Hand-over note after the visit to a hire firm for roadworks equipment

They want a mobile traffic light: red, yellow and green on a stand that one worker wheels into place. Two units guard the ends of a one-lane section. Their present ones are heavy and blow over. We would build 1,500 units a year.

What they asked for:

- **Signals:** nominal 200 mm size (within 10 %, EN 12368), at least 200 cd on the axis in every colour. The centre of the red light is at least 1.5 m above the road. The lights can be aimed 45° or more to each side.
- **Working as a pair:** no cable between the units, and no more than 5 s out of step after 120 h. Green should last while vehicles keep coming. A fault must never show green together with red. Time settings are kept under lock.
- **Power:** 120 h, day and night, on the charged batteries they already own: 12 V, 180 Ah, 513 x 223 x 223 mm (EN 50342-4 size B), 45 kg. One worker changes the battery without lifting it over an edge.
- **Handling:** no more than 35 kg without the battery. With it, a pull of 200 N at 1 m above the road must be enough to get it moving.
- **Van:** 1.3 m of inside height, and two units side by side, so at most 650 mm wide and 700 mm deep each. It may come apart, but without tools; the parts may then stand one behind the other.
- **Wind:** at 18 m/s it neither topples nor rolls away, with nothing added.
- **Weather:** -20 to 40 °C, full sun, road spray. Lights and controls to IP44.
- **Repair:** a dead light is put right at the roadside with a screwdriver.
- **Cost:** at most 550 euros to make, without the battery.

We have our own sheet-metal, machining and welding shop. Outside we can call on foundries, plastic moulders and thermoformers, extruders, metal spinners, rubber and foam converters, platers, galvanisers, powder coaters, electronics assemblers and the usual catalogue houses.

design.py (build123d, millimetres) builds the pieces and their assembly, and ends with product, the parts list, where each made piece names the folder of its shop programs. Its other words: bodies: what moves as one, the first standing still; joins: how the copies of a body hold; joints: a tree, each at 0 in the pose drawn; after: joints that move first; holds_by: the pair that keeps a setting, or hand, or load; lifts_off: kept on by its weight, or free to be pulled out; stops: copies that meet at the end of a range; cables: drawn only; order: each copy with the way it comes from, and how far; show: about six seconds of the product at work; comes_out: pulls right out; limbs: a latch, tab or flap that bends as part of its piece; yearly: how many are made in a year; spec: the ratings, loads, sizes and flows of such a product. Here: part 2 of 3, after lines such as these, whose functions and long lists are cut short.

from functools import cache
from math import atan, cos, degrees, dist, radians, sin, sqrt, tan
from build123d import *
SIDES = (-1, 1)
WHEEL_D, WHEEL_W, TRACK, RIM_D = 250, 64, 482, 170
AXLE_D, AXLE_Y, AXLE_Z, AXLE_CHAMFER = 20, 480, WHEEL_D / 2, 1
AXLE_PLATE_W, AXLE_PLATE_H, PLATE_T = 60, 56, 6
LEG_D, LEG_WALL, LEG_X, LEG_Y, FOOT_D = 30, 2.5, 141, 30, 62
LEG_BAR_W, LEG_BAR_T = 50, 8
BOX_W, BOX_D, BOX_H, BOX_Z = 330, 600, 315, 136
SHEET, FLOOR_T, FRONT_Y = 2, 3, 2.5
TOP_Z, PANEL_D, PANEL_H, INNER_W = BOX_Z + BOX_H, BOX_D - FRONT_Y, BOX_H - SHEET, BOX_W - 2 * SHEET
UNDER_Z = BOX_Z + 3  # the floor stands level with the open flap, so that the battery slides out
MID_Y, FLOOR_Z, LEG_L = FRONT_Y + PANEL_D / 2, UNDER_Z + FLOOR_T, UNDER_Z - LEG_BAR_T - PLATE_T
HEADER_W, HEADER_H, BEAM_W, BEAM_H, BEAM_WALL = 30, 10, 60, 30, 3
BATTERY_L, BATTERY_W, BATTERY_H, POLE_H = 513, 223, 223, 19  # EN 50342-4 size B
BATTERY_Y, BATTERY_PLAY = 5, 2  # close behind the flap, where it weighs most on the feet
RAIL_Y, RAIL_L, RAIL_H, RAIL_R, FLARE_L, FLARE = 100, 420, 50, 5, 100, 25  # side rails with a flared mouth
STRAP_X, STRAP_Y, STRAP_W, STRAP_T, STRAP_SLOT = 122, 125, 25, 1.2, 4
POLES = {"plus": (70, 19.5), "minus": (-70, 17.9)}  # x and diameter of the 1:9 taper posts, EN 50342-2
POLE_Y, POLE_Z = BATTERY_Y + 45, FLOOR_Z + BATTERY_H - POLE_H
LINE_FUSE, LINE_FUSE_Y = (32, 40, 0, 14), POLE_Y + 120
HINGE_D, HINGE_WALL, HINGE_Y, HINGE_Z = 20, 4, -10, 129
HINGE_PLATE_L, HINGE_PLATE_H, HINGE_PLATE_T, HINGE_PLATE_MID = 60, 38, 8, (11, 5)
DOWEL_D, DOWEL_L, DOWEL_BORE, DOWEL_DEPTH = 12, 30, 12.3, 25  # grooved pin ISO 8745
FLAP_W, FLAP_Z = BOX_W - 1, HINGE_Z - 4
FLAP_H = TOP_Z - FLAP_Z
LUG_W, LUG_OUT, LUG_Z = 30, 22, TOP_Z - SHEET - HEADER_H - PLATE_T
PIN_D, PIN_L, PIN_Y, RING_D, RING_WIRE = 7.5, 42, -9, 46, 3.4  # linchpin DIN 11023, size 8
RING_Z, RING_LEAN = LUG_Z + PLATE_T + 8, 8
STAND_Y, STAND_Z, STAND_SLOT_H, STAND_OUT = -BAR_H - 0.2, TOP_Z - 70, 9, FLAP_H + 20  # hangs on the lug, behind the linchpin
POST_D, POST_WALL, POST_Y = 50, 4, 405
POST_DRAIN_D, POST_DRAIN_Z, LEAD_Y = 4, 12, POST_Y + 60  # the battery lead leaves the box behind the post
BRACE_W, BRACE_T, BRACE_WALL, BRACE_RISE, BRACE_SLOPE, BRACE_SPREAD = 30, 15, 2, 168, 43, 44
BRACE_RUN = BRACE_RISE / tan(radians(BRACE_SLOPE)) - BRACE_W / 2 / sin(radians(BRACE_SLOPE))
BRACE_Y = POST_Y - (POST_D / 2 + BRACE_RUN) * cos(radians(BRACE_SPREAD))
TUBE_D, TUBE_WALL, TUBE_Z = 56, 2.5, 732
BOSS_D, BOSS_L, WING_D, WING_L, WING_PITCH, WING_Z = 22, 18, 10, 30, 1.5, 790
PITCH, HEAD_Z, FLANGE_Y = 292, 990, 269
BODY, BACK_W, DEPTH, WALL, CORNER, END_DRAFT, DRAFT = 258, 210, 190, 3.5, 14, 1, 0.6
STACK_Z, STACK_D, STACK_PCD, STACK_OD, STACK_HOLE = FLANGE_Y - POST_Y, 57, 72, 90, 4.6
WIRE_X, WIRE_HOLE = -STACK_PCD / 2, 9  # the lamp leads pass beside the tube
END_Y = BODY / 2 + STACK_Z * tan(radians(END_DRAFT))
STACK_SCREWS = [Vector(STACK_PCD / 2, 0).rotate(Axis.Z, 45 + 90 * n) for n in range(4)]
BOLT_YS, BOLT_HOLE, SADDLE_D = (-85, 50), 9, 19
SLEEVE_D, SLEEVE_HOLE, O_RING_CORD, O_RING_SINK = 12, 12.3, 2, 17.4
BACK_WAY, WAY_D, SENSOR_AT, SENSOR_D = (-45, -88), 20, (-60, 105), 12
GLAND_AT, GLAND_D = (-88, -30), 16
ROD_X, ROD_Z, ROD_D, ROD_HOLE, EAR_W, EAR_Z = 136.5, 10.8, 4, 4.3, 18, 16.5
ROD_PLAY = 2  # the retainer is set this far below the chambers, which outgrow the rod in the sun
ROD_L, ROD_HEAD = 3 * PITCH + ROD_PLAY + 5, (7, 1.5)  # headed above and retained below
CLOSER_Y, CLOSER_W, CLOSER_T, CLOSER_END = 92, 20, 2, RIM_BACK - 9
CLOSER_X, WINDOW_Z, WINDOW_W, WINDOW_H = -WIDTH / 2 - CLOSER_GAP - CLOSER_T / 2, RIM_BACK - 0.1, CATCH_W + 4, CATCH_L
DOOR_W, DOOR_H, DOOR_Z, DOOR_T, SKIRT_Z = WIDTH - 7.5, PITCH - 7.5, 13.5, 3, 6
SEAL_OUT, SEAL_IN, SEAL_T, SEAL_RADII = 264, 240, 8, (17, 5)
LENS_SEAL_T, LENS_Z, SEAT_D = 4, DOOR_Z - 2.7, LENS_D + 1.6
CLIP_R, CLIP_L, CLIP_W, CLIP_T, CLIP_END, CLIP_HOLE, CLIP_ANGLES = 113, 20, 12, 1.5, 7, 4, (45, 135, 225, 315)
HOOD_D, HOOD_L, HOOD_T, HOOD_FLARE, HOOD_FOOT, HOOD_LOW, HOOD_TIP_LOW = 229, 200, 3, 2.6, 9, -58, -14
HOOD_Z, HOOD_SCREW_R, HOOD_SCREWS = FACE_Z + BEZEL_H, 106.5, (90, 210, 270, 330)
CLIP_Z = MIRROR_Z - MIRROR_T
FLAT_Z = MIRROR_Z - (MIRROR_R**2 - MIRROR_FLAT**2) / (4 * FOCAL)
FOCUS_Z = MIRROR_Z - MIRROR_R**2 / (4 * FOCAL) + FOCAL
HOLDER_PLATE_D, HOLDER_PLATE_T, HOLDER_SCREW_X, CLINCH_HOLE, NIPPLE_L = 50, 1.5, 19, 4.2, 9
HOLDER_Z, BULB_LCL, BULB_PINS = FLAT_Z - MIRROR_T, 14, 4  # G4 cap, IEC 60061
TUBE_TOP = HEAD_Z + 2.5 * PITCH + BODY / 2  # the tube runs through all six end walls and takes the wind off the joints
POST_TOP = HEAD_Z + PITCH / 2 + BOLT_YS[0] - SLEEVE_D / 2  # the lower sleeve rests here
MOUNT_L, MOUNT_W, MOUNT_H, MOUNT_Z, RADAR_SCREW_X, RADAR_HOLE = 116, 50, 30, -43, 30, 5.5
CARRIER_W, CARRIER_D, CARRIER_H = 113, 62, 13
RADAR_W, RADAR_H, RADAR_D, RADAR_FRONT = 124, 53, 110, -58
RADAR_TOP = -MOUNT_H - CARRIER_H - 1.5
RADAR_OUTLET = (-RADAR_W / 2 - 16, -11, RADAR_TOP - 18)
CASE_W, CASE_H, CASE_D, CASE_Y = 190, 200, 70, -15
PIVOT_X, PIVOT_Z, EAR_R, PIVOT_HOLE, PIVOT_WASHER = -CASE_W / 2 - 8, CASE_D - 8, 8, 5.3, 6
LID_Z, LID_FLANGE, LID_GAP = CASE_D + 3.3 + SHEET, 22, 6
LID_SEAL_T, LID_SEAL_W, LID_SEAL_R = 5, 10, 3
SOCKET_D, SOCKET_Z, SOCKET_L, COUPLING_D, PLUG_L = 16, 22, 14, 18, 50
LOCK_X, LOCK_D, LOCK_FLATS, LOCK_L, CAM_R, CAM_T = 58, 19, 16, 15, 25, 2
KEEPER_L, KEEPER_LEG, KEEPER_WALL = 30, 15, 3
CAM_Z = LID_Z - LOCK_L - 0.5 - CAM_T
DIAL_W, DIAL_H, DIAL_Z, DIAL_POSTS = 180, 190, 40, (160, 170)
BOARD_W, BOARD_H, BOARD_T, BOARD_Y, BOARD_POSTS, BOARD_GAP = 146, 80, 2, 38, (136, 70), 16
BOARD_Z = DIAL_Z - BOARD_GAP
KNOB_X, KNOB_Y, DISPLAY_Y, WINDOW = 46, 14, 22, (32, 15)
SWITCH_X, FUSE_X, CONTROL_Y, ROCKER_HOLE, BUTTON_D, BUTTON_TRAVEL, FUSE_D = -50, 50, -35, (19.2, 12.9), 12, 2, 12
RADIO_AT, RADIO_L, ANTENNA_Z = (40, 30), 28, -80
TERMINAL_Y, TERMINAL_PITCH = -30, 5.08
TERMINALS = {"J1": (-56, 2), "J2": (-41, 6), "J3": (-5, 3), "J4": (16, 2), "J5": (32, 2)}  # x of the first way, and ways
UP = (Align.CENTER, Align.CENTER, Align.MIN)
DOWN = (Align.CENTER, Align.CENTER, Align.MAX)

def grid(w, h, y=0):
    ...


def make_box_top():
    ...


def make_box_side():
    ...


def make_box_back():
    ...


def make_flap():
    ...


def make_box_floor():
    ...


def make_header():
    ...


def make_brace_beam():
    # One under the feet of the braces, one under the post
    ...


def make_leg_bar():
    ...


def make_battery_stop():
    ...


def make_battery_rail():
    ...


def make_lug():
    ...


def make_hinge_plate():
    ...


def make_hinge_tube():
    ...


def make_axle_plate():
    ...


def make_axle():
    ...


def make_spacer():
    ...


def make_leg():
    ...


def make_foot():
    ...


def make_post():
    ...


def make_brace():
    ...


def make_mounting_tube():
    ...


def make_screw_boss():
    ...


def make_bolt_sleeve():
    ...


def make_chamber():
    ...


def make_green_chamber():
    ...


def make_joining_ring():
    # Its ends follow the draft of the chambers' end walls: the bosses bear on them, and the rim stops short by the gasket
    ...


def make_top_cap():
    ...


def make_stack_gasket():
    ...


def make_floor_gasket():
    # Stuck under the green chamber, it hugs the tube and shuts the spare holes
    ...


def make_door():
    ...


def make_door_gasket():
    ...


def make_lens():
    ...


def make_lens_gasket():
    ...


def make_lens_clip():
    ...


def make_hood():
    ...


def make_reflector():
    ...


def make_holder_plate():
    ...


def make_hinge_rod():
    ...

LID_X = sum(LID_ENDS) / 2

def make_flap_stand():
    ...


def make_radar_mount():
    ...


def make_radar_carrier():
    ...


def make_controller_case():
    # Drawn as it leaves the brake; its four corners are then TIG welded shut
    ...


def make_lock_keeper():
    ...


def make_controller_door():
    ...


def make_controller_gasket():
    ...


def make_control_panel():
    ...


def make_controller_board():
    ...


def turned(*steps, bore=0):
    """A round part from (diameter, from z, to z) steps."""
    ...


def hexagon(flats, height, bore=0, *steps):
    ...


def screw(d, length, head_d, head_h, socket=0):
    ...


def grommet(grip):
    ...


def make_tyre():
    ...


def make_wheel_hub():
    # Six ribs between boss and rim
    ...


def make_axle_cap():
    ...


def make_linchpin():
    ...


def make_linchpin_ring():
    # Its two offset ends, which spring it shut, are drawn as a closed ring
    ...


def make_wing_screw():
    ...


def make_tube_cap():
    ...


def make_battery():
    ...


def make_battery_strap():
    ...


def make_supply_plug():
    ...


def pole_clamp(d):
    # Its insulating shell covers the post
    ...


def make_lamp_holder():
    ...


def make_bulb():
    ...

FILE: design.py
def make_radar():
    with BuildPart() as radar:
        front, middle = RADAR_FRONT, RADAR_TOP - RADAR_H / 2
        with BuildSketch(Plane.XZ.offset(-front)):
            with Locations((0, middle)):
                RectangleRounded(RADAR_W, RADAR_H, 9)
        extrude(amount=-RADAR_D)
        fillet(radar.edges().group_by(Axis.Y)[0], 3)
        with Locations((0, 0, RADAR_TOP)):
            Box(CARRIER_W - 10, CARRIER_D - 8, CARRIER_H - SHEET + 1.5, align=UP)
        with Locations((0, 0, -MOUNT_H - SHEET)), GridLocations(2 * RADAR_SCREW_X, 0, 2, 1):
            Hole(2.5, 12)
        # Two screw heads in the face, cable gland at the left, a knob at each side
        with Locations(*[Pos(s * 28, front + 1, middle + 6) * Rot(X=90) for s in SIDES]):
            Cylinder(5.5, 1, align=UP, mode=Mode.SUBTRACT)
            add(screw(4, 1, 8, 2.4))
        with Locations(Pos(-RADAR_W / 2, *RADAR_OUTLET[1:]) * Rot(Y=-90)):
            add(hexagon(15, 4, 0, (11, 4, 7), (15, 7, 13), (11, 13, 16)))
        with Locations(*[Pos(s * RADAR_W / 2, RADAR_OUTLET[1], middle - 9) * Rot(Y=90 * s) for s in SIDES]):
            add(turned((12, 0, 4), (7, 4, 8), (10, 8, 16)))
    return radar.part

def make_lock():
    with BuildPart() as lock:
        with BuildSketch():
            Circle(LOCK_D / 2)
            Rectangle(LOCK_D, LOCK_FLATS, mode=Mode.INTERSECT)
        extrude(amount=-LOCK_L)
        Cone(11.5, 10, 3, align=UP)
        Hole(6.1)
    return lock.part


def make_lock_barrel():
    with BuildPart() as barrel:
        add(turned((12, -LOCK_L - 0.5, 3)))
        with Locations((0, 0, -LOCK_L - 0.5)):
            Box(7, 7, CAM_T - 0.1, align=DOWN)
            Cylinder(2, 16, mode=Mode.SUBTRACT)
        with Locations((0, 0, 3)):
            Box(7, 1.5, 8, align=DOWN, mode=Mode.SUBTRACT)
    return barrel.part


def make_lock_cam():
    with BuildPart() as cam:
        with BuildSketch():
            Rectangle(CAM_R, 14, align=(Align.MIN, Align.CENTER))
            Circle(CAM_R, mode=Mode.INTERSECT)
            Circle(8)
            Rectangle(7.05, 7.05, mode=Mode.SUBTRACT)
        extrude(amount=CAM_T)
    return cam.part


def blocks(*steps):
    """A square part from (length, width, from z, to z) steps."""
    with BuildPart() as part:
        for length, width, low, high in steps:
            with Locations((0, 0, low)):
                Box(length, width, high - low, align=UP)
    return part.part


def make_button_body():
    with BuildPart() as body:
        add(turned((8, -19, -14), (BUTTON_D, -14, 0), (15, 0, 2)))
        with Locations((0, 0, -4 - BUTTON_TRAVEL)):
            Cylinder(4.55, 10, align=UP, mode=Mode.SUBTRACT)
    return body.part


def make_encoder():
    with BuildPart() as encoder:
        Box(12, 12, 6.5, align=UP)
        Cylinder(3.5, 12, align=UP)
        with Locations((0, 0, 12)):
            Hole(3.03, 8)
    return encoder.part


def d_shaft(low, high, flat_from):
    with BuildPart() as shaft:
        add(turned((6, low, high)))
        with Locations((0, 4.5, flat_from)):
            Box(6, 6, high, align=UP, mode=Mode.SUBTRACT)
    return shaft.part


def make_knob():
    with BuildPart() as knob:
        Cone(10, 9, 13, align=UP)
        with PolarLocations(10.6, 12):
            Cylinder(1.5, 13, align=UP, mode=Mode.SUBTRACT)
        add(d_shaft(0, 8, 0), mode=Mode.SUBTRACT)
    return knob.part


# ---------------------------------------------------------------- Places

FLIP = Rot(X=180)
GREEN, YELLOW, RED = HEADS = [Pos(0, FLANGE_Y, HEAD_Z + PITCH * (n + 0.5)) * Rot(X=90) for n in range(3)]
DOORS = ("green door", "yellow door", "red door")
CASE = Pos(0, FLANGE_Y + DEPTH, HEAD_Z + PITCH / 2 + CASE_Y) * Rot(Z=180) * Rot(X=90)
BOARD = CASE * Pos(0, BOARD_Y, BOARD_Z)
KNOBS = [BOARD * Pos(s * KNOB_X, KNOB_Y) for s in SIDES]
BUTTON = CASE * Pos(0, CONTROL_Y, DIAL_Z + SHEET)
LOCK = CASE * Pos(LOCK_X, 0, LID_Z)
PIVOTS = [CASE * Pos(PIVOT_X, s * CASE_H / 2, PIVOT_Z) * Rot(X=-90 * s) for s in SIDES]
WAY = GREEN * Pos(*BACK_WAY, WALL - DEPTH) * FLIP
SENSOR = GREEN * Pos(*SENSOR_AT, -DEPTH) * FLIP
SOCKET = CASE * Pos(0, -CASE_H / 2, SOCKET_Z) * Rot(X=90)
PLUG = SOCKET * Pos(Z=4)
RADIO = BOARD * Pos(*RADIO_AT)
SIDE_SLOPE = degrees(atan((BODY - BACK_W - 0.3 * WALL) / 2 / (DEPTH - WALL)))
ANTENNA = GREEN * Pos(WALL - BODY / 2) * Rot(Y=90 - SIDE_SLOPE) * Pos(-ANTENNA_Z)


def end_wall(head, s, x=0, z=STACK_Z):
    """A place on the outside of a chamber's top (s = 1) or floor (s = -1), z pointing out."""
    return head * Pos(x, s * (BODY / 2 + z * tan(radians(END_DRAFT))), z) * Rot(X=-s * (90 + END_DRAFT))


def outward(s, x, y, z):
    """A place at the left (s = -1) or right (s = 1) of the box, z pointing out and y up."""
    return Pos(s * x, y, z) * Rot(Z=90 * s) * Rot(X=90)


RADAR = end_wall(GREEN, -1, 0, MOUNT_Z) * FLIP
GLAND = end_wall(GREEN, -1, *GLAND_AT)
CAP = end_wall(RED, 1)
BOX_GLAND = Pos(0, LEAD_Y, TOP_Z)
ROD = Pos(ROD_X, FLANGE_Y - ROD_Z, HEAD_Z)
STACK_WALLS = [(GREEN, 1), (YELLOW, -1), (YELLOW, 1), (RED, -1)]
STACK_PLACES = [head * Pos(p.X, s * (END_Y + (p.Y - 2) * tan(radians(END_DRAFT)) - WALL), STACK_Z + p.Y) * Rot(X=90 * s) for head, s in STACK_WALLS for p in STACK_SCREWS]
CLIPS = [head * Rot(Z=angle) * Pos(CLIP_R, 0, CLIP_Z) for head in HEADS for angle in CLIP_ANGLES]
BOLTS = [GREEN * Pos(0, y, STACK_Z + TUBE_D / 2) for y in BOLT_YS]
NUTS = [CASE * Pos(0, y - CASE_Y, SHEET) for y in BOLT_YS]
RAILS = [outward(s, BATTERY_W / 2 + BATTERY_PLAY, RAIL_Y, FLOOR_Z + RAIL_H / 2) * Rot(Z=90 + 90 * s) for s in SIDES]
BATTERY_FUSE = Pos(POLES["plus"][0], LINE_FUSE_Y, POLE_Z)
BRACES = [Pos(0, POST_Y, TOP_Z) * Rot(Z=90 + s * BRACE_SPREAD) * Pos(X=-POST_D / 2 - BRACE_RUN) * Rot(X=90) * Rot(Z=BRACE_SLOPE) for s in SIDES]
HUB_END = (TRACK + WHEEL_W) / 2

if __name__ == "__main__":
    side, rail, leg, foot, brace = make_box_side(), make_battery_rail(), make_leg(), make_foot(), make_brace()
    hinge_plate, axle_plate, spacer, tyre, hub, axle_cap = make_hinge_plate(), make_axle_plate(), make_spacer(), make_tyre(), make_wheel_hub(), make_axle_cap()
    ring, door, door_gasket, hood, lens = make_joining_ring(), make_door(), make_door_gasket(), make_hood(), make_lens()
    lens_gasket, reflector, clip, holder_plate, holder, bulb = make_lens_gasket(), make_reflector(), make_lens_clip(), make_holder_plate(), make_lamp_holder(), make_bulb()
    stack_screw, clip_screw, hood_screw = screw(4.2, 16, 8, 3.5), screw(3.5, 9.5, 6.6, 2.9), screw(2.9, 9.5, 5.5, 2.4)
    m3_screw, m4_screw, m8_washer = screw(3, 6, 5.6, 2.4), screw(4, 8, 8, 3.1), turned((16, 0, 1.6), bore=8.4)
    gland, gland_nut = hexagon(19, 3.5, 7, (GLAND_D, -8, 0), (15.2, 3.5, 5.5), (21.2, 5.5, 21), (17, 21, 25)), hexagon(24, 8, GLAND_D)
    dowel = turned((DOWEL_D, 0, DOWEL_L / 2), (DOWEL_D + 0.08, DOWEL_L / 2, DOWEL_L))
    assembly = Compound(children=[
        Pos(0, MID_Y - SHEET / 2, UNDER_Z) * make_box_floor(),  # Box floor-1
        *[outward(s, INNER_W / 2, MID_Y, BOX_Z + PANEL_H / 2) * side for s in SIDES],  # Box side
        Pos(0, BOX_D - SHEET, BOX_Z + PANEL_H / 2) * Rot(X=-90) * make_box_back(),  # Box back-1
        Pos(0, MID_Y, TOP_Z - SHEET) * make_box_top(),  # Box top-1
        Pos(0, FRONT_Y + HEADER_W / 2, TOP_Z - SHEET - HEADER_H / 2) * make_header(),  # Header-1
        *[Pos(0, y, TOP_Z - SHEET) * FLIP * make_brace_beam() for y in (BRACE_Y, POST_Y)],  # Brace beam
        Pos(0, LEG_Y, UNDER_Z - LEG_BAR_T / 2) * make_leg_bar(),  # Leg bar-1
        Pos(0, BATTERY_Y + BATTERY_L + BATTERY_PLAY, FLOOR_Z) * make_battery_stop(),  # Battery stop-1
        *[place * rail for place in RAILS],  # Battery rail
        Pos(Z=LUG_Z) * make_lug(),  # Lug-1

        *[Pos(s * LEG_X, LEG_Y, PLATE_T) * leg for s in SIDES],  # Leg
        *[Pos(s * LEG_X, LEG_Y) * foot for s in SIDES],  # Foot
        Pos(0, POST_Y, TOP_Z) * make_post(),  # Post-1
        *[place * brace for place in BRACES],  # Brace
        *[outward(1, x, HINGE_Y, HINGE_Z) * hinge_plate for x in (-BOX_W / 2 - HINGE_PLATE_T, BOX_W / 2)],  # Hinge plate
        *[outward(s, BOX_W / 2 + HINGE_PLATE_T + 1 - DOWEL_L, HINGE_Y, HINGE_Z) * dowel for s in SIDES],  # Hinge dowel
        outward(1, -FLAP_W / 2, HINGE_Y, HINGE_Z) * make_hinge_tube(),  # Hinge tube-1
        Pos(0, SHEET, FLAP_Z + FLAP_H / 2) * Rot(X=90) * make_flap(),  # Flap-1
        Pos(0, STAND_Y, STAND_Z) * Rot(X=90) * make_flap_stand(),  # Flap stand-1
        Pos(0, PIN_Y, RING_Z) * make_linchpin(),  # Linchpin-1
        Pos(0, PIN_Y, RING_Z) * Rot(X=90 - RING_LEAN) * make_linchpin_ring(),  # Linchpin ring-1
        *[outward(s, BOX_W / 2, AXLE_Y, AXLE_Z) * axle_plate for s in SIDES],  # Axle plate
        outward(1, 0, AXLE_Y, AXLE_Z) * make_axle(),  # Axle-1
        *[outward(s, BOX_W / 2 + PLATE_T, AXLE_Y, AXLE_Z) * spacer for s in SIDES],  # Spacer
        *[outward(s, TRACK / 2, AXLE_Y, AXLE_Z) * hub for s in SIDES],  # Wheel hub
        *[outward(s, TRACK / 2, AXLE_Y, AXLE_Z) * tyre for s in SIDES],  # Tyre
        *[outward(s, HUB_END + 0.3, AXLE_Y, AXLE_Z) * turned((37, 0, 3), bore=21) for s in SIDES],  # Wheel washer
        *[outward(s, HUB_END + 3.3, AXLE_Y, AXLE_Z) * axle_cap for s in SIDES],  # Axle cap
        Pos(0, BATTERY_Y, FLOOR_Z) * make_battery(),  # Battery-1
        Pos(Y=STRAP_Y) * make_battery_strap(),  # Battery strap-1
        Pos(POLES["plus"][0], POLE_Y, POLE_Z) * pole_clamp(POLES["plus"][1]),  # Plus clamp-1
        Pos(POLES["minus"][0], POLE_Y, POLE_Z) * pole_clamp(POLES["minus"][1]),  # Minus clamp-1
        BATTERY_FUSE * blocks(LINE_FUSE),  # Line fuse-1
        Pos(0, POST_Y, TUBE_Z) * make_mounting_tube(),  # Mounting tube-1
        Pos(0, POST_Y + TUBE_D / 2 - TUBE_WALL, WING_Z) * Rot(X=-90) * make_screw_boss(),  # Screw boss-1
        Pos(0, POST_Y + POST_D / 2 + WING_L, WING_Z) * Rot(X=-90) * Rot(Z=90) * make_wing_screw(),  # Wing screw-1
        Pos(0, POST_Y, TUBE_TOP) * make_tube_cap(),  # Tube cap-1
        GREEN * make_green_chamber(),  # Green chamber-1
        *[head * make_chamber() for head in (YELLOW, RED)],  # Chamber
        *[Pos(0, POST_Y, HEAD_Z + n * PITCH) * ring for n in (1, 2)],  # Joining ring
        *[place * stack_screw for place in STACK_PLACES],  # Stack screw
        *[end_wall(*wall) * make_stack_gasket() for wall in [*STACK_WALLS, (RED, 1)]],  # Stack gasket

        end_wall(GREEN, -1) * make_floor_gasket(),  # Floor gasket-1
        CAP * make_top_cap(),  # Top cap-1
        *[CAP * Pos(p.X, p.Y, -WALL) * FLIP * stack_screw for p in STACK_SCREWS],  # Cap screw
        *[GREEN * Pos(0, y, -DEPTH) * make_bolt_sleeve() for y in BOLT_YS],  # Bolt sleeve
        *[GREEN * Pos(0, y, 0.8 - DEPTH) * Torus((SLEEVE_D + O_RING_CORD) / 2, O_RING_CORD / 2) for y in BOLT_YS],  # Sleeve O-ring
        *[place * m8_washer for place in BOLTS + NUTS],  # Tube washer
        *[place * Pos(Z=1.6) * hexagon(13, 5.3, 0, (8, -100, 0)) for place in BOLTS],  # Tube bolt
        *[place * Pos(Z=1.6) * hexagon(13, 6.8, 8, (12, 6.8, 9.2)) for place in NUTS],  # Tube nut
        *[head * door for head in HEADS],  # Door
        *[head * Pos(Z=DOOR_Z - SEAL_T) * door_gasket for head in HEADS],  # Door gasket
        *[head * Pos(Z=DOOR_Z - LENS_SEAL_T) * lens_gasket for head in HEADS],  # Lens gasket
        GREEN * Pos(Z=LENS_Z) * lens,  # Green lens-1
        YELLOW * Pos(Z=LENS_Z) * lens,  # Yellow lens-1
        RED * Pos(Z=LENS_Z) * lens,  # Red lens-1
        *[head * reflector for head in HEADS],  # Reflector
        *[place * clip for place in CLIPS],  # Lens clip
        *[place * Pos(Z=-CLIP_T) * FLIP * clip_screw for place in CLIPS],  # Clip screw
        *[head * Pos(s * HOLDER_SCREW_X, 0, FLAT_Z) * turned((CLINCH_HOLE, -0.9, 0), (6.3, 0, 1.5), bore=3) for head in HEADS for s in SIDES],  # Clinch nut
        *[head * Pos(Z=HOLDER_Z - HOLDER_PLATE_T) * holder_plate for head in HEADS],  # Holder plate
        *[head * Pos(s * HOLDER_SCREW_X, 0, HOLDER_Z - HOLDER_PLATE_T) * FLIP * m3_screw for head in HEADS for s in SIDES],  # Plate screw
        *[head * Pos(Z=HOLDER_Z) * holder for head in HEADS],  # Lamp holder
        *[head * Pos(Z=HOLDER_Z - HOLDER_PLATE_T) * FLIP * hexagon(16, 5, 10) for head in HEADS],  # Holder nut
        *[head * Pos(Z=FOCUS_Z - BULB_LCL) * bulb for head in HEADS],  # Bulb
        *[head * Pos(Z=HOOD_Z) * hood for head in HEADS],  # Hood
        *[head * Rot(Z=angle) * Pos(HOOD_SCREW_R, 0, HOOD_Z + HOOD_T) * hood_screw for head in HEADS for angle in HOOD_SCREWS],  # Hood screw
        ROD * Pos(Z=3 * PITCH - 0.15) * make_hinge_rod(),  # Hinge rod-1
        ROD * Pos(Z=-ROD_PLAY) * turned((11.5, -1.3, 0), bore=ROD_D - 0.08),  # Rod retainer-1
        RADAR * Pos(Z=-MOUNT_H / 2) * make_radar_mount(),  # Radar mount-1
        RADAR * Pos(Z=-MOUNT_H) * FLIP * make_radar_carrier(),  # Radar carrier-1
        RADAR * make_radar(),  # Radar-1
        *[RADAR * Pos(s * RADAR_SCREW_X, 0, WALL) * turned((10, 0, 1), bore=5.3) for s in SIDES],  # Radar washer
        *[RADAR * Pos(s * RADAR_SCREW_X, 0, WALL + 1) * screw(5, 45, 8.5, 5, 4) for s in SIDES],  # Radar screw
        *[place * gland for place in (GLAND, BOX_GLAND)],  # Cable gland
        *[place * FLIP * gland_nut for place in (GLAND * Pos(Z=-WALL), BOX_GLAND * Pos(Z=-SHEET))],  # Gland nut
        SENSOR * turned((SENSOR_D, -16, 0), (17, 0, 4), (9, 4, 7)),  # Light sensor-1
        SENSOR * Pos(Z=-WALL) * FLIP * hexagon(18, 6, SENSOR_D),  # Sensor nut-1
        CASE * make_controller_case(),  # Controller case-1
        CASE * Pos(CASE_W / 2 - SHEET, 0, CAM_Z + CAM_T + KEEPER_WALL + 0.05) * Rot(Z=-90) * FLIP * make_lock_keeper(),  # Lock keeper-1
        SOCKET * turned((SOCKET_D, -SOCKET_L, 0), (22, 0, 3), (COUPLING_D, 3, 13)),  # Supply socket-1
        SOCKET * Pos(Z=-SHEET) * FLIP * gland_nut,  # Socket nut-1
        PLUG * make_supply_plug(),  # Supply plug-1
        ANTENNA * blocks((12, 80, 0, 1)),  # Antenna-1
        WAY * grommet(WALL + SHEET),  # Head grommet-1
        *[CASE * Pos(x, y) * turned((7.1, 0, DIAL_Z), bore=4) for x, y in grid(*DIAL_POSTS)],  # Panel standoff
        CASE * Pos(Z=DIAL_Z) * make_control_panel(),  # Control panel-1
        *[CASE * Pos(x, y, DIAL_Z + SHEET) * m4_screw for x, y in grid(*DIAL_POSTS)],  # Panel screw
        *[BOARD * Pos(x, y, BOARD_GAP + SHEET) * FLIP * turned((4.2, 0, BOARD_GAP + SHEET), bore=3) for x, y in grid(*BOARD_POSTS)],  # Board standoff
        BOARD * Pos(Z=-BOARD_T) * make_controller_board(),  # Controller board-1
        *[BOARD * Pos(x, y, -BOARD_T) * FLIP * m3_screw for x, y in grid(*BOARD_POSTS)],  # Board screw
        BOARD * Pos(0, DISPLAY_Y) * blocks((10, 2.5, 0, 6.5), (42, 24, 6.5, 8), (30, 14, 8, BOARD_GAP + 1)),  # Display-1
        RADIO * blocks((RADIO_L, 14, 0, 4)),  # Radio module-1
        *[place * make_encoder() for place in KNOBS],  # Encoder
        *[place * d_shaft(4, BOARD_GAP + 11, BOARD_GAP + 3) for place in KNOBS],  # Encoder shaft
        *[place * Pos(Z=BOARD_GAP + 3) * make_knob() for place in KNOBS],  # Knob
        CASE * Pos(SWITCH_X, CONTROL_Y, DIAL_Z + SHEET) * blocks((7.8, 4.8, -17.1, -11), (19, 12.7, -11, 0), (21, 15, 0, 2), (16.6, 10, 2, 5)),  # Main switch-1
        BUTTON * make_button_body(),  # Button body-1
        BUTTON * turned((9, -4, 6)),  # Start button-1
        CASE * Pos(FUSE_X, CONTROL_Y, DIAL_Z + SHEET) * turned((9, -28, -12), (FUSE_D, -12, 0), (15, 0, 3), (12, 3, 9)),  # Fuse holder-1
        CASE * Pos(FUSE_X, CONTROL_Y, DIAL_Z) * FLIP * hexagon(18, 6, FUSE_D),  # Fuse nut-1
        CASE * Pos(LID_X, 0, LID_Z) * FLIP * make_controller_door(),  # Controller door-1
        CASE * Pos(Z=LID_Z - SHEET - LID_SEAL_T) * make_controller_gasket(),  # Controller gasket-1
        *[place * turned((10, 0, PIVOT_WASHER), bore=PIVOT_HOLE) for place in PIVOTS],  # Pivot washer
        *[place * Pos(Z=PIVOT_WASHER + SHEET + 0.2) * screw(5, 20, 9.5, 3.7) for place in PIVOTS],  # Pivot screw
        *[place * Pos(Z=-SHEET) * FLIP * hexagon(8, 4.7, 5, (7.5, 4.7, 6.2)) for place in PIVOTS],  # Pivot nut
        LOCK * make_lock(),  # Lock-1
        LOCK * make_lock_barrel(),  # Lock barrel-1
        LOCK * Pos(Z=-SHEET) * FLIP * Rot(Z=30) * hexagon(22, 4, LOCK_D),  # Lock nut-1
        CASE * Pos(LOCK_X, 0, CAM_Z) * make_lock_cam(),  # Lock cam-1
        CASE * Pos(LOCK_X, 0, CAM_Z) * FLIP * m4_screw,  # Cam screw-1
    ])

# ---------------------------------------------------------------- Wiring

WORLD = Pos()


def spot(place, *point):
    return list((place * Pos(*point)).position)


def axis(place, *way):
    return list((place * Pos(*way)).position - place.position)


def via(place, point, way, body="head"):
    return [body, spot(place, *point), axis(place, *way)]


def back(stops):
    return [[body, point, [-v for v in way]] for body, point, way in reversed(stops)]


def terminal(ref, way):
    """Out of one way of a header on the board; the plugs belong to the harness and are not drawn."""
    x = TERMINALS[ref][0] + way * TERMINAL_PITCH
    return [via(BOARD, (x, TERMINAL_Y, 4), (0, -1, 0)), via(BOARD, (x, TERMINAL_Y - 20, 4), (0, -1, -0.3))]


def tag(x, depth):
    """Out of a solder tag behind the control panel."""
    return [via(CASE, (x, CONTROL_Y, DIAL_Z + SHEET - depth), (0, 0, -1))]


def out_of_case(lane):
    """A loop that lets the panel lift out to its plugs, then through the grommet into the green chamber."""
    place = WAY * Rot(Z=30 * lane)
    return [via(CASE, (-40, -58, 12 + 2 * lane), (1, 0, 0)), via(place, (5.5, 0, 11), (0, 0, -1)), via(place, (5.5, 0, -6), (0, 0, -1))]


def clamp_end(pole):
    return via(WORLD, (POLES[pole][0], POLE_Y + 27, POLE_Z + 9), (0, 1, 0), "frame")


def line_fuse_end(s):
    return via(BATTERY_FUSE, (0, s * LINE_FUSE[1] / 2, LINE_FUSE[3] / 2), (0, 1, 0), "frame")


def battery_lead(start, s):
    """Through the gland in the box top and up behind the pole to its plug, with slack for the head's turn."""
    return [
        start,
        via(WORLD, (s * 20, POST_Y, POLE_Z + 25), (0, 1, 0), "frame"),
        *[via(BOX_GLAND, (s * 1.7, 0, z), (0, 0, 1), "frame") for z in (-15, 30)],
        via(WORLD, (s * 1.7, LEAD_Y + 110, TUBE_Z), (0, 0, 1), "frame"),
        via(PLUG, (-s * 1.7, 0, PLUG_L), (0, 0, -1)),
    ]


def socket_tag(s):
    return [via(SOCKET, (4 * s, 0, -SOCKET_L), (0, 0, -1))]


def lamp_lead(n, core):
    """From the board through the joining rings to the holder of lamp n, with a loop for the door's swing."""
    lane = 2 * n + core
    stops = [*terminal("J2", lane), *out_of_case(lane), via(GREEN, (-52 - 4 * lane, -45, STACK_Z), (0, 1, 0))]
    for head in HEADS[:n]:
        stops += [via(head, (WIRE_X + 3 * n - 4.5, PITCH / 2 + s * 28, STACK_Z + 3 * core - 1.5), (0, 1, 0)) for s in SIDES]
    return stops + [
        via(HEADS[n], (0, 30 - 4 * core, -96), (1, 0, 0)),
        via(HEADS[n], (100, 75 - 4 * core, -70), (0.2, -0.3, 1)),
        via(HEADS[n], (50, -25 - 4 * core, -72), (-1, 0, -0.4), DOORS[n]),
        via(HEADS[n], (4 * core - 2, 0, HOLDER_Z - NIPPLE_L), (0, 0, 1), DOORS[n]),
    ]


def wire(d, colour, stops):
    return {"d": d, "finish": f"{colour} plastic", "through": stops}


RADAR_END = via(GLAND, (0, 0, -25), (0, 0, -1))

CABLES = [
    wire(3, "red", [clamp_end("plus"), line_fuse_end(-1)]),
    wire(3, "red", battery_lead(line_fuse_end(1), 1)),
    wire(3, "blue", battery_lead(clamp_end("minus"), -1)),
    wire(2, "red", socket_tag(1) + back(tag(FUSE_X + 2, 28))),
    wire(2, "red", tag(FUSE_X - 2, 28) + [via(CASE, (0, CONTROL_Y - 12, 7), (-1, 0, 0))] + back(tag(SWITCH_X + 3.5, 17))),
    wire(2, "red", tag(SWITCH_X - 3.5, 17) + back(terminal("J1", 0))),
    wire(2, "blue", socket_tag(-1) + back(terminal("J1", 1))),
    *[wire(2, colour if core else "black", lamp_lead(n, core)) for n, colour in enumerate(("green", "yellow", "red")) for core in (0, 1)],
    wire(6, "black", [via(RADAR, RADAR_OUTLET, (-1, 0, 0)), via(GLAND, (0, 0, 27), (0, 0, -1)), RADAR_END]),
    *[wire(1.5, colour, terminal("J3", n) + out_of_case(6 + n) + back([RADAR_END])) for n, colour in enumerate(("brown", "white", "blue"))],
    *[wire(1.5, "grey", terminal("J4", n) + out_of_case(10.5 + n) + [via(GREEN, (-80 - 3 * n, 0, STACK_Z - 15), (0, 1, 0)), via(SENSOR, (4 * n - 2, 0, -16), (0, 0, 1))]) for n in (0, 1)],
    *[wire(1.5, "white", terminal("J5", n) + back(tag(5 * n - 2.5, 19))) for n in (0, 1)],
    wire(1.5, "black", [via(RADIO, (RADIO_L / 2 - 3, 0, 4.5), (1, 0, 0.5)), via(BOARD, (BOARD_W / 2 + 6, 0, -6), (0, -1, 0)), *out_of_case(9), via(ANTENNA, (0, -40, 1), (0, 1, 0))]),
]

# ---------------------------------------------------------------- Product


def copies(name, *numbers):
    return [f"{name}-{n}" for n in numbers]


def every(name, count, share=0):
    """The first count copies of a piece, or the next count for each share."""
    return copies(name, *range(share * count + 1, (share + 1) * count + 1))


def made(folder, material, finish, **more):
    return {"folder": folder, "material": material, "finish": finish, **more}


def bought(name, finish, material, **more):
    return {"bought": name, "finish": finish, "material": material, **more}


def thread(male, d, pitch, start, end):
    return {"male": male, "d": d, "pitch": pitch, "from": start, "to": end}


def put(names, way=None, travel=40, **more):
    names = [names] if isinstance(names, str) else names
    return {"put": names, **({"from": list(way), "travel": travel} if way else {}), **more}


def each_side(name, travel):
    return [put(f"{name}-{n}", (s, 0, 0), travel) for n, s in zip((1, 2), SIDES)]


def joined(names, other, how):
    return [[name, other, how] for name in names]


ABOVE, BELOW, FRONT, REAR = (0, 0, 1), (0, 0, -1), (0, -1, 0), (0, 1, 0)
LENSES = ("Green lens-1", "Yellow lens-1", "Red lens-1")
CHAMBERS = ("Green chamber-1", "Chamber-1", "Chamber-2")


def door_steps(n):
    return [
        put(f"Door-{n + 1}"),
        put([f"Door gasket-{n + 1}", f"Lens gasket-{n + 1}"], REAR),
        put(LENSES[n], REAR),
        {"group": f"reflector {n + 1}", "steps": [put(f"Reflector-{n + 1}"), put(every("Clinch nut", 2, n), FRONT, 80)]},
        put(f"@reflector {n + 1}", REAR),
        put(every("Lens clip", 4, n), REAR),
        put(every("Clip screw", 4, n), REAR),
        {"group": f"lamp {n + 1}", "steps": [put(f"Holder plate-{n + 1}"), put(f"Lamp holder-{n + 1}", FRONT), put(f"Holder nut-{n + 1}", REAR), put(f"Bulb-{n + 1}", FRONT)]},
        put(f"@lamp {n + 1}", REAR, 60),
        put(every("Plate screw", 2, n), REAR),
        put(f"Hood-{n + 1}", FRONT),
        put(every("Hood screw", 4, n), FRONT, 220),
    ]


def copies_in(steps):
    return [name for step in steps for name in (copies_in(step["steps"]) if "group" in step else step["put"]) if name[0] != "@"]


LID_STEPS = [
    put("Controller door-1"), put("Controller gasket-1", FRONT), put(["Lock-1", "Lock barrel-1"], REAR),
    put("Lock nut-1", FRONT), put("Lock cam-1", FRONT), put("Cam screw-1", FRONT),
]
HEAD_STEPS = [
    put("Green chamber-1"),
    *[step for n, name in enumerate(("Joining ring-1", "Chamber-1", "Joining ring-2", "Chamber-2")) for step in (
        put(f"Stack gasket-{n + 1}", ABOVE), put(name, ABOVE), put(every("Stack screw", 4, n), ABOVE if n % 2 else BELOW, 25))],
    put("Stack gasket-5", ABOVE), put("Top cap-1", ABOVE), put(every("Cap screw", 4), axis(CAP, *BELOW), 25),
    put("Cable gland-1", axis(GLAND, *ABOVE)), put("Gland nut-1", axis(GLAND, *BELOW), 20),
    put("Antenna-1", axis(ANTENNA, *ABOVE), 20), put("Floor gasket-1", BELOW), put("Light sensor-1", REAR), put("Sensor nut-1", FRONT, 20),
    *[put(name, axis(RADAR, *BELOW)) for name in ("Radar mount-1", "Radar carrier-1", "Radar-1")],
    put(every("Radar washer", 2), axis(RADAR, *ABOVE), 20), put(every("Radar screw", 2), axis(RADAR, *ABOVE), 60),
    {"group": "tube", "steps": [put("Mounting tube-1"), put("Screw boss-1", REAR), put("Tube cap-1", ABOVE)]},
    put("@tube", BELOW, 3 * PITCH), put(every("Bolt sleeve", 2), REAR, 90), put(every("Sleeve O-ring", 2), REAR),
    {"group": "case", "steps": [put("Controller case-1"), put("Lock keeper-1", REAR), put(every("Panel standoff", 4), FRONT, 50)]},
    put("@case", REAR), put("Head grommet-1", FRONT, 15),
    put("Supply socket-1", BELOW), put("Socket nut-1", path=[[0, 0, SOCKET_L], [0, CASE_D, 0]]),
    put(every("Tube washer", 2, 0), FRONT), put(every("Tube bolt", 2), FRONT, 110),
    put(every("Tube washer", 2, 1), REAR, 80), put(every("Tube nut", 2), REAR, 80),
    {"group": "controls", "steps": [
        put("Control panel-1"), put(every("Board standoff", 4), REAR),
        put(["Main switch-1", "Fuse holder-1"], REAR), put(["Button body-1", "Start button-1"], REAR), put("Fuse nut-1", FRONT),
        {"group": "board", "steps": [put("Controller board-1"), put(["Display-1", "Radio module-1"], REAR), *[put([f"Encoder-{n}", f"Encoder shaft-{n}"], REAR) for n in (1, 2)]]},
        put("@board", FRONT), put(every("Board screw", 4), FRONT), put(every("Knob", 2), REAR),
    ]},
    put("@controls", REAR, 70), put(every("Panel screw", 4), REAR),
    {"group": "controller door", "steps": LID_STEPS},
    put("@controller door", path=[[LID_GAP - 0.5, 0, 0], [0, 40, 0]]),
    *[put(f"{name}-{n}", way, travel) for n, s in zip((1, 2), SIDES) for name, way, travel in (("Pivot washer", (1, 0, 0), 20), ("Pivot screw", (0, 0, s), 20), ("Pivot nut", (0, 0, -s), 15))],
    *[step for n, name in enumerate(DOORS) for step in ({"group": name, "steps": door_steps(n)}, put(f"@{name}", FRONT, 100))],
    put("Hinge rod-1", ABOVE, ROD_L + 10), put("Rod retainer-1", BELOW),
    put("Wing screw-1", REAR),
]
MOVING = {
    "wing screw": ["Wing screw-1"],
    **{name: copies_in(door_steps(n)) for n, name in enumerate(DOORS)},
    "controller door": ["Controller door-1", "Controller gasket-1", "Lock-1", "Lock nut-1"],
    "lock": ["Lock barrel-1", "Lock cam-1", "Cam screw-1"],
    "green time": ["Encoder shaft-1", "Knob-1"],
    "clearance time": ["Encoder shaft-2", "Knob-2"],
    "start": ["Start button-1"],
}

SHEET_ALU, TUBE_ALU, PLATE_ALU, STAINLESS = "aluminium 5052-H32", "aluminium 6063-T6", "aluminium 6061-T6", "stainless steel 304"
ORANGE, ANTHRACITE, BLACK = "#f0661a plastic", "#232726 plastic", "#121414 plastic"
WHEEL, LINCHPIN = f"solid rubber wheel {WHEEL_D} x {WHEEL_W}, plain bore {AXLE_D}, 150 kg", "linchpin 8 x 42 with spring ring, DIN 11023"
CAM_LOCK, ENCODER = "cam lock 19 mm, quarter turn, with key", "rotary encoder 12 mm with detents, 6 mm D shaft"
PUSH_BUTTON = "snap-in push button switch, spring return, 12 mm hole, 1 A"
UNLATCH, DOOR_SWING, FLAP_SWING, AIM = 6, 191, 112, 58
UNLOCKED = {"lock": 90, "controller door": 90}

CLOSERS = [(f"{name} closer {k + 1}", n, s) for n, name in enumerate(DOORS) for k, s in enumerate(SIDES)]

product = {
    "name": "Portable roadworks traffic light",
    "yearly": 1500,
    "pieces": {
        "Box floor": made("box_floor", SHEET_ALU, "aluminium"),
        "Box side": made("box_side", SHEET_ALU, "aluminium"),
        "Box back": made("box_back", SHEET_ALU, "aluminium"),
        "Box top": made("box_top", SHEET_ALU, "aluminium"),
        "Flap": made("flap", SHEET_ALU, "aluminium"),
        "Flap stand": made("flap_stand", SHEET_ALU, "aluminium"),
        "Header": made("header", TUBE_ALU, "aluminium"),
        "Brace beam": made("brace_beam", TUBE_ALU, "aluminium"),
        "Leg bar": made("leg_bar", TUBE_ALU, "aluminium"),
        "Battery stop": made("battery_stop", TUBE_ALU, "aluminium"),
        "Battery rail": made("battery_rail", SHEET_ALU, "aluminium"),
        "Lug": made("lug", SHEET_ALU, "aluminium"),
        "Leg": made("leg", TUBE_ALU, "aluminium"),
        "Foot": made("foot", SHEET_ALU, "aluminium"),
        "Post": made("post", PLATE_ALU, "aluminium"),
        "Brace": made("brace", TUBE_ALU, "aluminium"),
        "Hinge plate": made("hinge_plate", SHEET_ALU, "aluminium"),
        "Hinge tube": made("hinge_tube", TUBE_ALU, "aluminium"),
        "Axle plate": made("axle_plate", SHEET_ALU, "aluminium"),
        "Axle": made("axle", "mild steel S235", "zinc steel"),
        "Spacer": made("spacer", TUBE_ALU, "aluminium"),
        "Mounting tube": made("mounting_tube", "structural steel S355", "zinc steel"),
        "Screw boss": made("screw_boss", "structural steel S355", "zinc steel", threads=[thread(False, WING_D, WING_PITCH, [0, 0, BOSS_L], [0, 0, 0])]),
        "Bolt sleeve": made("bolt_sleeve", PLATE_ALU, "aluminium"),
        "Green chamber": made("green_chamber", "PC", ORANGE),
        "Chamber": made("chamber", "PC", ORANGE),
        "Joining ring": made("joining_ring", "PA6-GF30", BLACK),
        "Top cap": made("top_cap", "PA6-GF30", BLACK),
        "Stack gasket": made("stack_gasket", "foam", "black foam"),
        "Floor gasket": made("floor_gasket", "foam", "black foam"),
        "Door": made("door", "PC", ANTHRACITE),
        "Door gasket": made("door_gasket", "foam", "black foam"),
        "Lens gasket": made("lens_gasket", "foam", "black foam"),
        "Green lens": made("lens", "PC", "#00b870 clear plastic"),
        "Yellow lens": made("lens", "PC", "#6a3604 clear plastic"),
        "Red lens": made("lens", "PC", "#88040f clear plastic"),
        "Reflector": made("reflector", "aluminium 1050-H14", "polished aluminium"),
        "Lens clip": made("lens_clip", STAINLESS, "stainless steel"),
        "Holder plate": made("holder_plate", SHEET_ALU, "aluminium"),
        "Hood": made("hood", "PC", BLACK),
        "Hinge rod": made("hinge_rod", STAINLESS, "stainless steel"),
        "Radar mount": made("radar_mount", "acetal (POM)", BLACK),
        "Radar carrier": made("radar_carrier", SHEET_ALU, "aluminium"),
        "Controller case": made("controller_case", SHEET_ALU, "aluminium"),
        "Lock keeper": made("lock_keeper", TUBE_ALU, "aluminium"),
        "Controller door": made("controller_door", SHEET_ALU, "aluminium"),
        "Controller gasket": made("controller_gasket", "foam", "black foam"),
        "Control panel": made("control_panel", SHEET_ALU, "aluminium"),
        "Controller board": made("controller_board", "FR4", "green"),
        "Tyre": bought(WHEEL, "black rubber", "rubber"),
        "Wheel hub": bought(WHEEL, "dark grey plastic", "PP"),
        "Wheel washer": {"bought": "ISO7089 M20"},
        "Axle cap": bought("toothed push-on axle cap for a 20 mm shaft", "zinc steel", "steel", grams=15),
        "Hinge dowel": bought("grooved pin ISO 8745 12 x 30", "stainless steel", STAINLESS),
        "Rod retainer": bought("toothed push-on washer for a 4 mm shaft", "stainless steel", STAINLESS),
        "Linchpin": bought(LINCHPIN, "#c9b45a zinc steel", "steel"),
        "Linchpin ring": bought(LINCHPIN, "#c9b45a zinc steel", "spring steel"),
        "Battery": bought("lead-acid battery 12 V 180 Ah, 513 x 223 x 223", "black plastic", "PP", grams=45000),
        "Plus clamp": bought("battery pole clamp with insulating shell, positive", "red plastic", "brass", grams=90),
        "Minus clamp": bought("battery pole clamp with insulating shell, negative", "blue plastic", "brass", grams=90),
        "Battery strap": bought("lashing strap 25 mm with cam buckle, 250 daN", "black fabric", "fabric", grams=80),
        "Line fuse": bought("in-line blade fuse holder with fuse 10 A", "black plastic", "PA6", grams=15),
        # The battery lead is unplugged here before the head is lifted off
        "Supply socket": bought("two-pole panel connector with pins, 10 A, IP67", "black plastic", "PA6", grams=12,
                                threads=[thread(True, SOCKET_D, 1.5, [0, 0, 0], [0, 0, -SOCKET_L]), thread(True, COUPLING_D, 1, [0, 0, 13], [0, 0, 3])]),
        "Socket nut": {"bought": "ISO4035 M16x1.5"},
        "Supply plug": bought("two-pole cable plug with shrouded contacts and coupling ring, 10 A, IP67", "black plastic", "PA6", grams=25,
                              threads=[thread(False, COUPLING_D, 1, [0, 0, 0], [0, 0, 9])]),
        "Head grommet": bought("cable grommet, 20 mm hole, 5.5 mm wall", "black rubber", "rubber EPDM"),
        "Tube cap": bought("ribbed tube plug for 56 mm tube", "black plastic", "LDPE"),
        "Wing screw": bought("wing screw DIN 316 M10 x 30", "stainless steel", STAINLESS, threads=[thread(True, WING_D, WING_PITCH, [0, 0, 0], [0, 0, -WING_L])]),
        "Stack screw": {"bought": "TAPPING 4.2x16"},
        "Cap screw": {"bought": "TAPPING 4.2x16"},
        "Clip screw": {"bought": "TAPPING 3.5x9.5"},
        "Hood screw": {"bought": "TAPPING 2.9x9.5", "finish": "stainless steel"},
        "Sleeve O-ring": {"bought": "ORING 12x2", "material": "rubber EPDM"},
        "Tube washer": {"bought": "ISO7089 M8"},
        "Tube bolt": {"bought": "ISO4017 M8x100"},
        "Tube nut": {"bought": "ISO7040 M8"},
        # Plate, radar, panel, board and cam screws are bought with a nylon locking patch
        "Clinch nut": {"bought": "CLINCH M3"},
        "Plate screw": {"bought": "ISO7045 M3x6"},
        "Lamp holder": bought("G4 ceramic lamp holder with M10x1 nipple", "white", "ceramic", threads=[thread(True, 10, 1, [0, 0, 0], [0, 0, -NIPPLE_L])]),
        "Holder nut": {"bought": "ISO4035 M10x1"},
        "Bulb": bought("halogen bulb G4 12 V 10 W", "clear", "glass", grams=2),
        # The radar's threads are brass inserts
        "Radar": bought("radar vehicle detector 24 GHz, 12 V 0.6 W, IP65", BLACK, "PC", grams=450,
                        threads=[thread(False, 5, 0.8, [s * RADAR_SCREW_X, 0, -MOUNT_H - SHEET], [s * RADAR_SCREW_X, 0, -MOUNT_H - SHEET - 12]) for s in SIDES]),
        "Radar washer": {"bought": "ISO7089 M5"},
        "Radar screw": {"bought": "ISO4762 M5x45", "finish": "stainless steel"},
        "Cable gland": {"bought": "GLAND M16", "finish": "black plastic"},  # the second has a two-hole insert
        "Gland nut": {"bought": "ISO4035 M16x1.5"},
        "Light sensor": bought("light-dependent resistor in a sealed M12x1 fitting", "black plastic", "PA6", threads=[thread(True, SENSOR_D, 1, [0, 0, 0], [0, 0, -16])]),
        "Sensor nut": {"bought": "ISO4035 M12x1"},
        "Panel standoff": {"bought": "STANDOFF M4x40"},
        "Panel screw": {"bought": "ISO7045 M4x8"},
        "Board standoff": {"bought": "STANDOFF M3x18"},
        "Board screw": {"bought": "ISO7045 M3x6"},
        "Display": bought("four-digit display module, two-wire, 5 V 0.2 W", "black plastic", "FR4", grams=8),
        "Radio module": bought("serial radio modem module 868 MHz, 5 V 0.1 W", "green plastic", "FR4", grams=3),
        "Antenna": bought("self-adhesive strip antenna 868 MHz with coaxial lead", "black plastic", "FR4", grams=3),
        "Encoder": bought(ENCODER, "zinc steel", "zinc"),
        "Encoder shaft": bought(ENCODER, "aluminium", "aluminium"),
        "Knob": bought("push-on knob 20 mm for a 6 mm D shaft", "black plastic", "ABS"),
        "Main switch": {"bought": "SWITCH rocker"},
        "Button body": bought(PUSH_BUTTON, "black plastic", "PA6"),
        "Start button": bought(PUSH_BUTTON, "red plastic", "PA6"),
        "Fuse holder": bought("panel fuse holder with fuse 5 x 20, 4 A", "black plastic", "PA6", threads=[thread(True, FUSE_D, 1, [0, 0, 0], [0, 0, -12])]),
        "Fuse nut": {"bought": "ISO4035 M12x1"},
        "Pivot washer": bought("nylon spacer washer 5.3 x 10 x 6", "white plastic", "PA6"),
        "Pivot screw": {"bought": "ISO7045 M5x20", "finish": "stainless steel"},
        "Pivot nut": {"bought": "ISO7040 M5", "finish": "stainless steel"},
        "Lock": bought(CAM_LOCK, "chrome", "zinc", threads=[thread(True, LOCK_D, 1, [0, 0, 0], [0, 0, -LOCK_L])]),
        "Lock barrel": bought(CAM_LOCK, "chrome", "zinc", threads=[thread(False, 4, 0.7, [0, 0, -LOCK_L - CAM_T - 0.4], [0, 0, -LOCK_L + 7.5])]),
        "Lock nut": bought("cam lock nut M19x1", "zinc steel", "steel", threads=[thread(False, LOCK_D, 1, [0, 0, 0], [0, 0, 4])]),
        "Lock cam": bought("straight cam for a cam lock, 25 mm", "zinc steel", "steel"),
        "Cam screw": {"bought": "ISO7045 M4x8"},
    },
    "bodies": {
        "frame": ["Box floor-1"],
        "head": [name for name in copies_in(HEAD_STEPS) if not any(name in body for body in MOVING.values())] + ["Supply plug-1"],
        **MOVING,
        "flap": ["Flap-1", "Hinge tube-1"],
        "stand": ["Flap stand-1"],
        "linchpin": ["Linchpin-1"],
        "ring": ["Linchpin ring-1"],
        "left wheel": ["Wheel hub-1", "Tyre-1"],
        "right wheel": ["Wheel hub-2", "Tyre-2"],
    },
    "joins": [
        # All welds are TIG; three tacks hold the flap on its tube
        *joined([*every("Box side", 2), "Box back-1", "Battery stop-1", *every("Battery rail", 2), "Leg bar-1"], "Box floor-1", "weld"),
        *joined(every("Leg", 2), "Leg bar-1", "weld"),
        *joined([*every("Box side", 2), "Box back-1", "Header-1", *every("Brace beam", 2), "Post-1", *every("Brace", 2)], "Box top-1", "weld"),
        *joined(every("Box side", 2), "Box back-1", "weld"),
        *joined(every("Brace", 2), "Post-1", "weld"),
        *[[f"{a}-{n}", f"{b}-{n}", "weld"] for n in (1, 2) for a, b in (("Foot", "Leg"), ("Hinge plate", "Box side"), ("Axle plate", "Box side"))],
        ["Lug-1", "Header-1", "weld"], ["Hinge tube-1", "Flap-1", "weld"], ["Screw boss-1", "Mounting tube-1", "weld"], ["Lock keeper-1", "Controller case-1", "weld"],
        # Grooves, teeth and ribs grip with several tenths, drawn as plain faces 0.08 tight
        *[[f"Hinge dowel-{n}", f"Hinge plate-{n}", "press"] for n in (1, 2)],
        *joined(every("Axle cap", 2), "Axle-1", "press"), ["Rod retainer-1", "Hinge rod-1", "press"], ["Tube cap-1", "Mounting tube-1", "press"],
        *joined(["Plus clamp-1", "Minus clamp-1"], "Battery-1", "clamp"),
        ["Battery-1", "Box floor-1", "rests"], ["Line fuse-1", "Battery-1", "rests"], *joined(["Battery-1", "Box floor-1"], "Battery strap-1", "tie"),
        *joined(["Floor gasket-1", "Antenna-1"], "Green chamber-1", "glue"),
        *[[f"Door gasket-{n}", f"Door-{n}", "glue"] for n in (1, 2, 3)],
        *[[f"Bulb-{n}", f"Lamp holder-{n}", "press"] for n in (1, 2, 3)],  # held by spring contacts
        *[[name, f"Reflector-{n + 1}", "press"] for n in range(3) for name in every("Clinch nut", 2, n)],
        *joined(every("Panel standoff", 4), "Controller case-1", "press"),
        *joined(every("Board standoff", 4), "Control panel-1", "press"),
        *joined(["Display-1", "Radio module-1", *every("Encoder", 2)], "Controller board-1", "solder"),
        *[[f"Knob-{n}", f"Encoder shaft-{n}", "press"] for n in (1, 2)],  # a spring in the knob grips the flat
        *joined(["Main switch-1", "Button body-1"], "Control panel-1", "snap"), ["Controller gasket-1", "Controller door-1", "glue"],
    ],
    "joints": [
        {"name": "aim", "type": "hinge", "on": "frame", "moves": "head", "at": [0, POST_Y, POST_TOP], "axis": [0, 0, 1], "range": [-AIM, AIM], "lifts_off": True,
         "after": {"wing screw": 360}, "holds_by": ["Wing screw-1", "Post-1"]},
        {"name": "wing screw", "type": "screw", "on": "head", "moves": "wing screw", "at": [0, POST_Y, WING_Z], "axis": [0, 1, 0], "pitch": WING_PITCH, "range": [0, 360 * BOSS_L / WING_PITCH + 360], "comes_out": True},
        *[{"name": name, "type": "hinge", "on": "head", "moves": name, "at": spot(HEADS[n], ROD_X, 0, ROD_Z), "axis": [0, 0, 1], "range": [0, DOOR_SWING],
           "after": {closer: UNLATCH for closer, m, _ in CLOSERS if m == n}, "holds_by": [f"Door-{n + 1}", CHAMBERS[n]]} for n, name in enumerate(DOORS)],
        {"name": "controller door", "type": "hinge", "on": "head", "moves": "controller door", "at": spot(PIVOTS[0], 0, 0, 0), "axis": [0, 0, -1], "range": [0, 180],
         "after": {"lock": 90}, "holds_by": ["Lock cam-1", "Controller case-1"]},
        {"name": "lock", "type": "hinge", "on": "controller door", "moves": "lock", "at": spot(LOCK, 0, 0, 0), "axis": [0, 1, 0], "range": [0, 90], "holds_by": ["Lock barrel-1", "Lock-1"]},
        *[{"name": name, "type": "hinge", "on": "head", "moves": name, "at": spot(KNOBS[n], 0, 0, 0), "axis": [0, 1, 0], "after": UNLOCKED, "holds_by": [f"Encoder shaft-{n + 1}", f"Encoder-{n + 1}"]}
          for n, name in enumerate(("green time", "clearance time"))],
        {"name": "start", "type": "slide", "on": "head", "moves": "start", "at": spot(BUTTON, 0, 0, 0), "axis": [0, -1, 0], "range": [0, BUTTON_TRAVEL],
         "after": UNLOCKED, "holds_by": ["Start button-1", "Button body-1"]},  # a spring inside returns it
        {"name": "linchpin", "type": "slide", "on": "frame", "moves": "linchpin", "at": [0, PIN_Y, RING_Z], "axis": [0, 0, 1], "range": [0, PIN_L + 20], "comes_out": True,
         "after": {"ring": 110}, "holds_by": "hand"},  # its folded ring keeps it in the lug
        {"name": "ring", "type": "hinge", "on": "linchpin", "moves": "ring", "at": [0, PIN_Y, RING_Z], "axis": [-1, 0, 0], "range": [0, 110], "holds_by": ["Linchpin ring-1", "Linchpin-1"]},
        {"name": "stand", "type": "slide", "on": "frame", "moves": "stand", "at": [0, STAND_Y, STAND_Z], "axis": [0, -1, 0], "range": [0, STAND_OUT], "comes_out": True,
         "after": {"ring": 110, "linchpin": PIN_L + 20}, "holds_by": "hand"},  # the linchpin keeps it on the lug
        {"name": "flap", "type": "hinge", "on": "frame", "moves": "flap", "at": [0, HINGE_Y, HINGE_Z], "axis": [1, 0, 0], "range": [0, FLAP_SWING],
         "after": {"ring": 110, "linchpin": PIN_L + 20, "stand": STAND_OUT}, "holds_by": "hand"},
        *[{"name": name, "type": "hinge", "on": "frame", "moves": name, "at": [0, AXLE_Y, AXLE_Z], "axis": [1, 0, 0]} for name in ("left wheel", "right wheel")],
    ],
    "stops": [
        *[{"joint": "aim", "at": s * AIM, "between": ["Bolt sleeve-1", "Post-1"]} for s in SIDES],
        *[{"joint": name, "at": DOOR_SWING, "between": [f"Hood-{n + 1}", CHAMBERS[n]]} for n, name in enumerate(DOORS)],
    ],

    "limbs": [{"name": closer, "of": f"Door-{n + 1}", "range": [0, UNLATCH], "at": spot(HEADS[n], CLOSER_X, s * CLOSER_Y, DOOR_Z), "axis": [0, 0, 1],
               "box": [[CLOSER_X - CLOSER_T, s * CLOSER_Y - CLOSER_W, CLOSER_END - 1], [CLOSER_X + CLOSER_T, s * CLOSER_Y + CLOSER_W, DOOR_Z - 0.1]]} for closer, n, s in CLOSERS],
    "cables": CABLES,
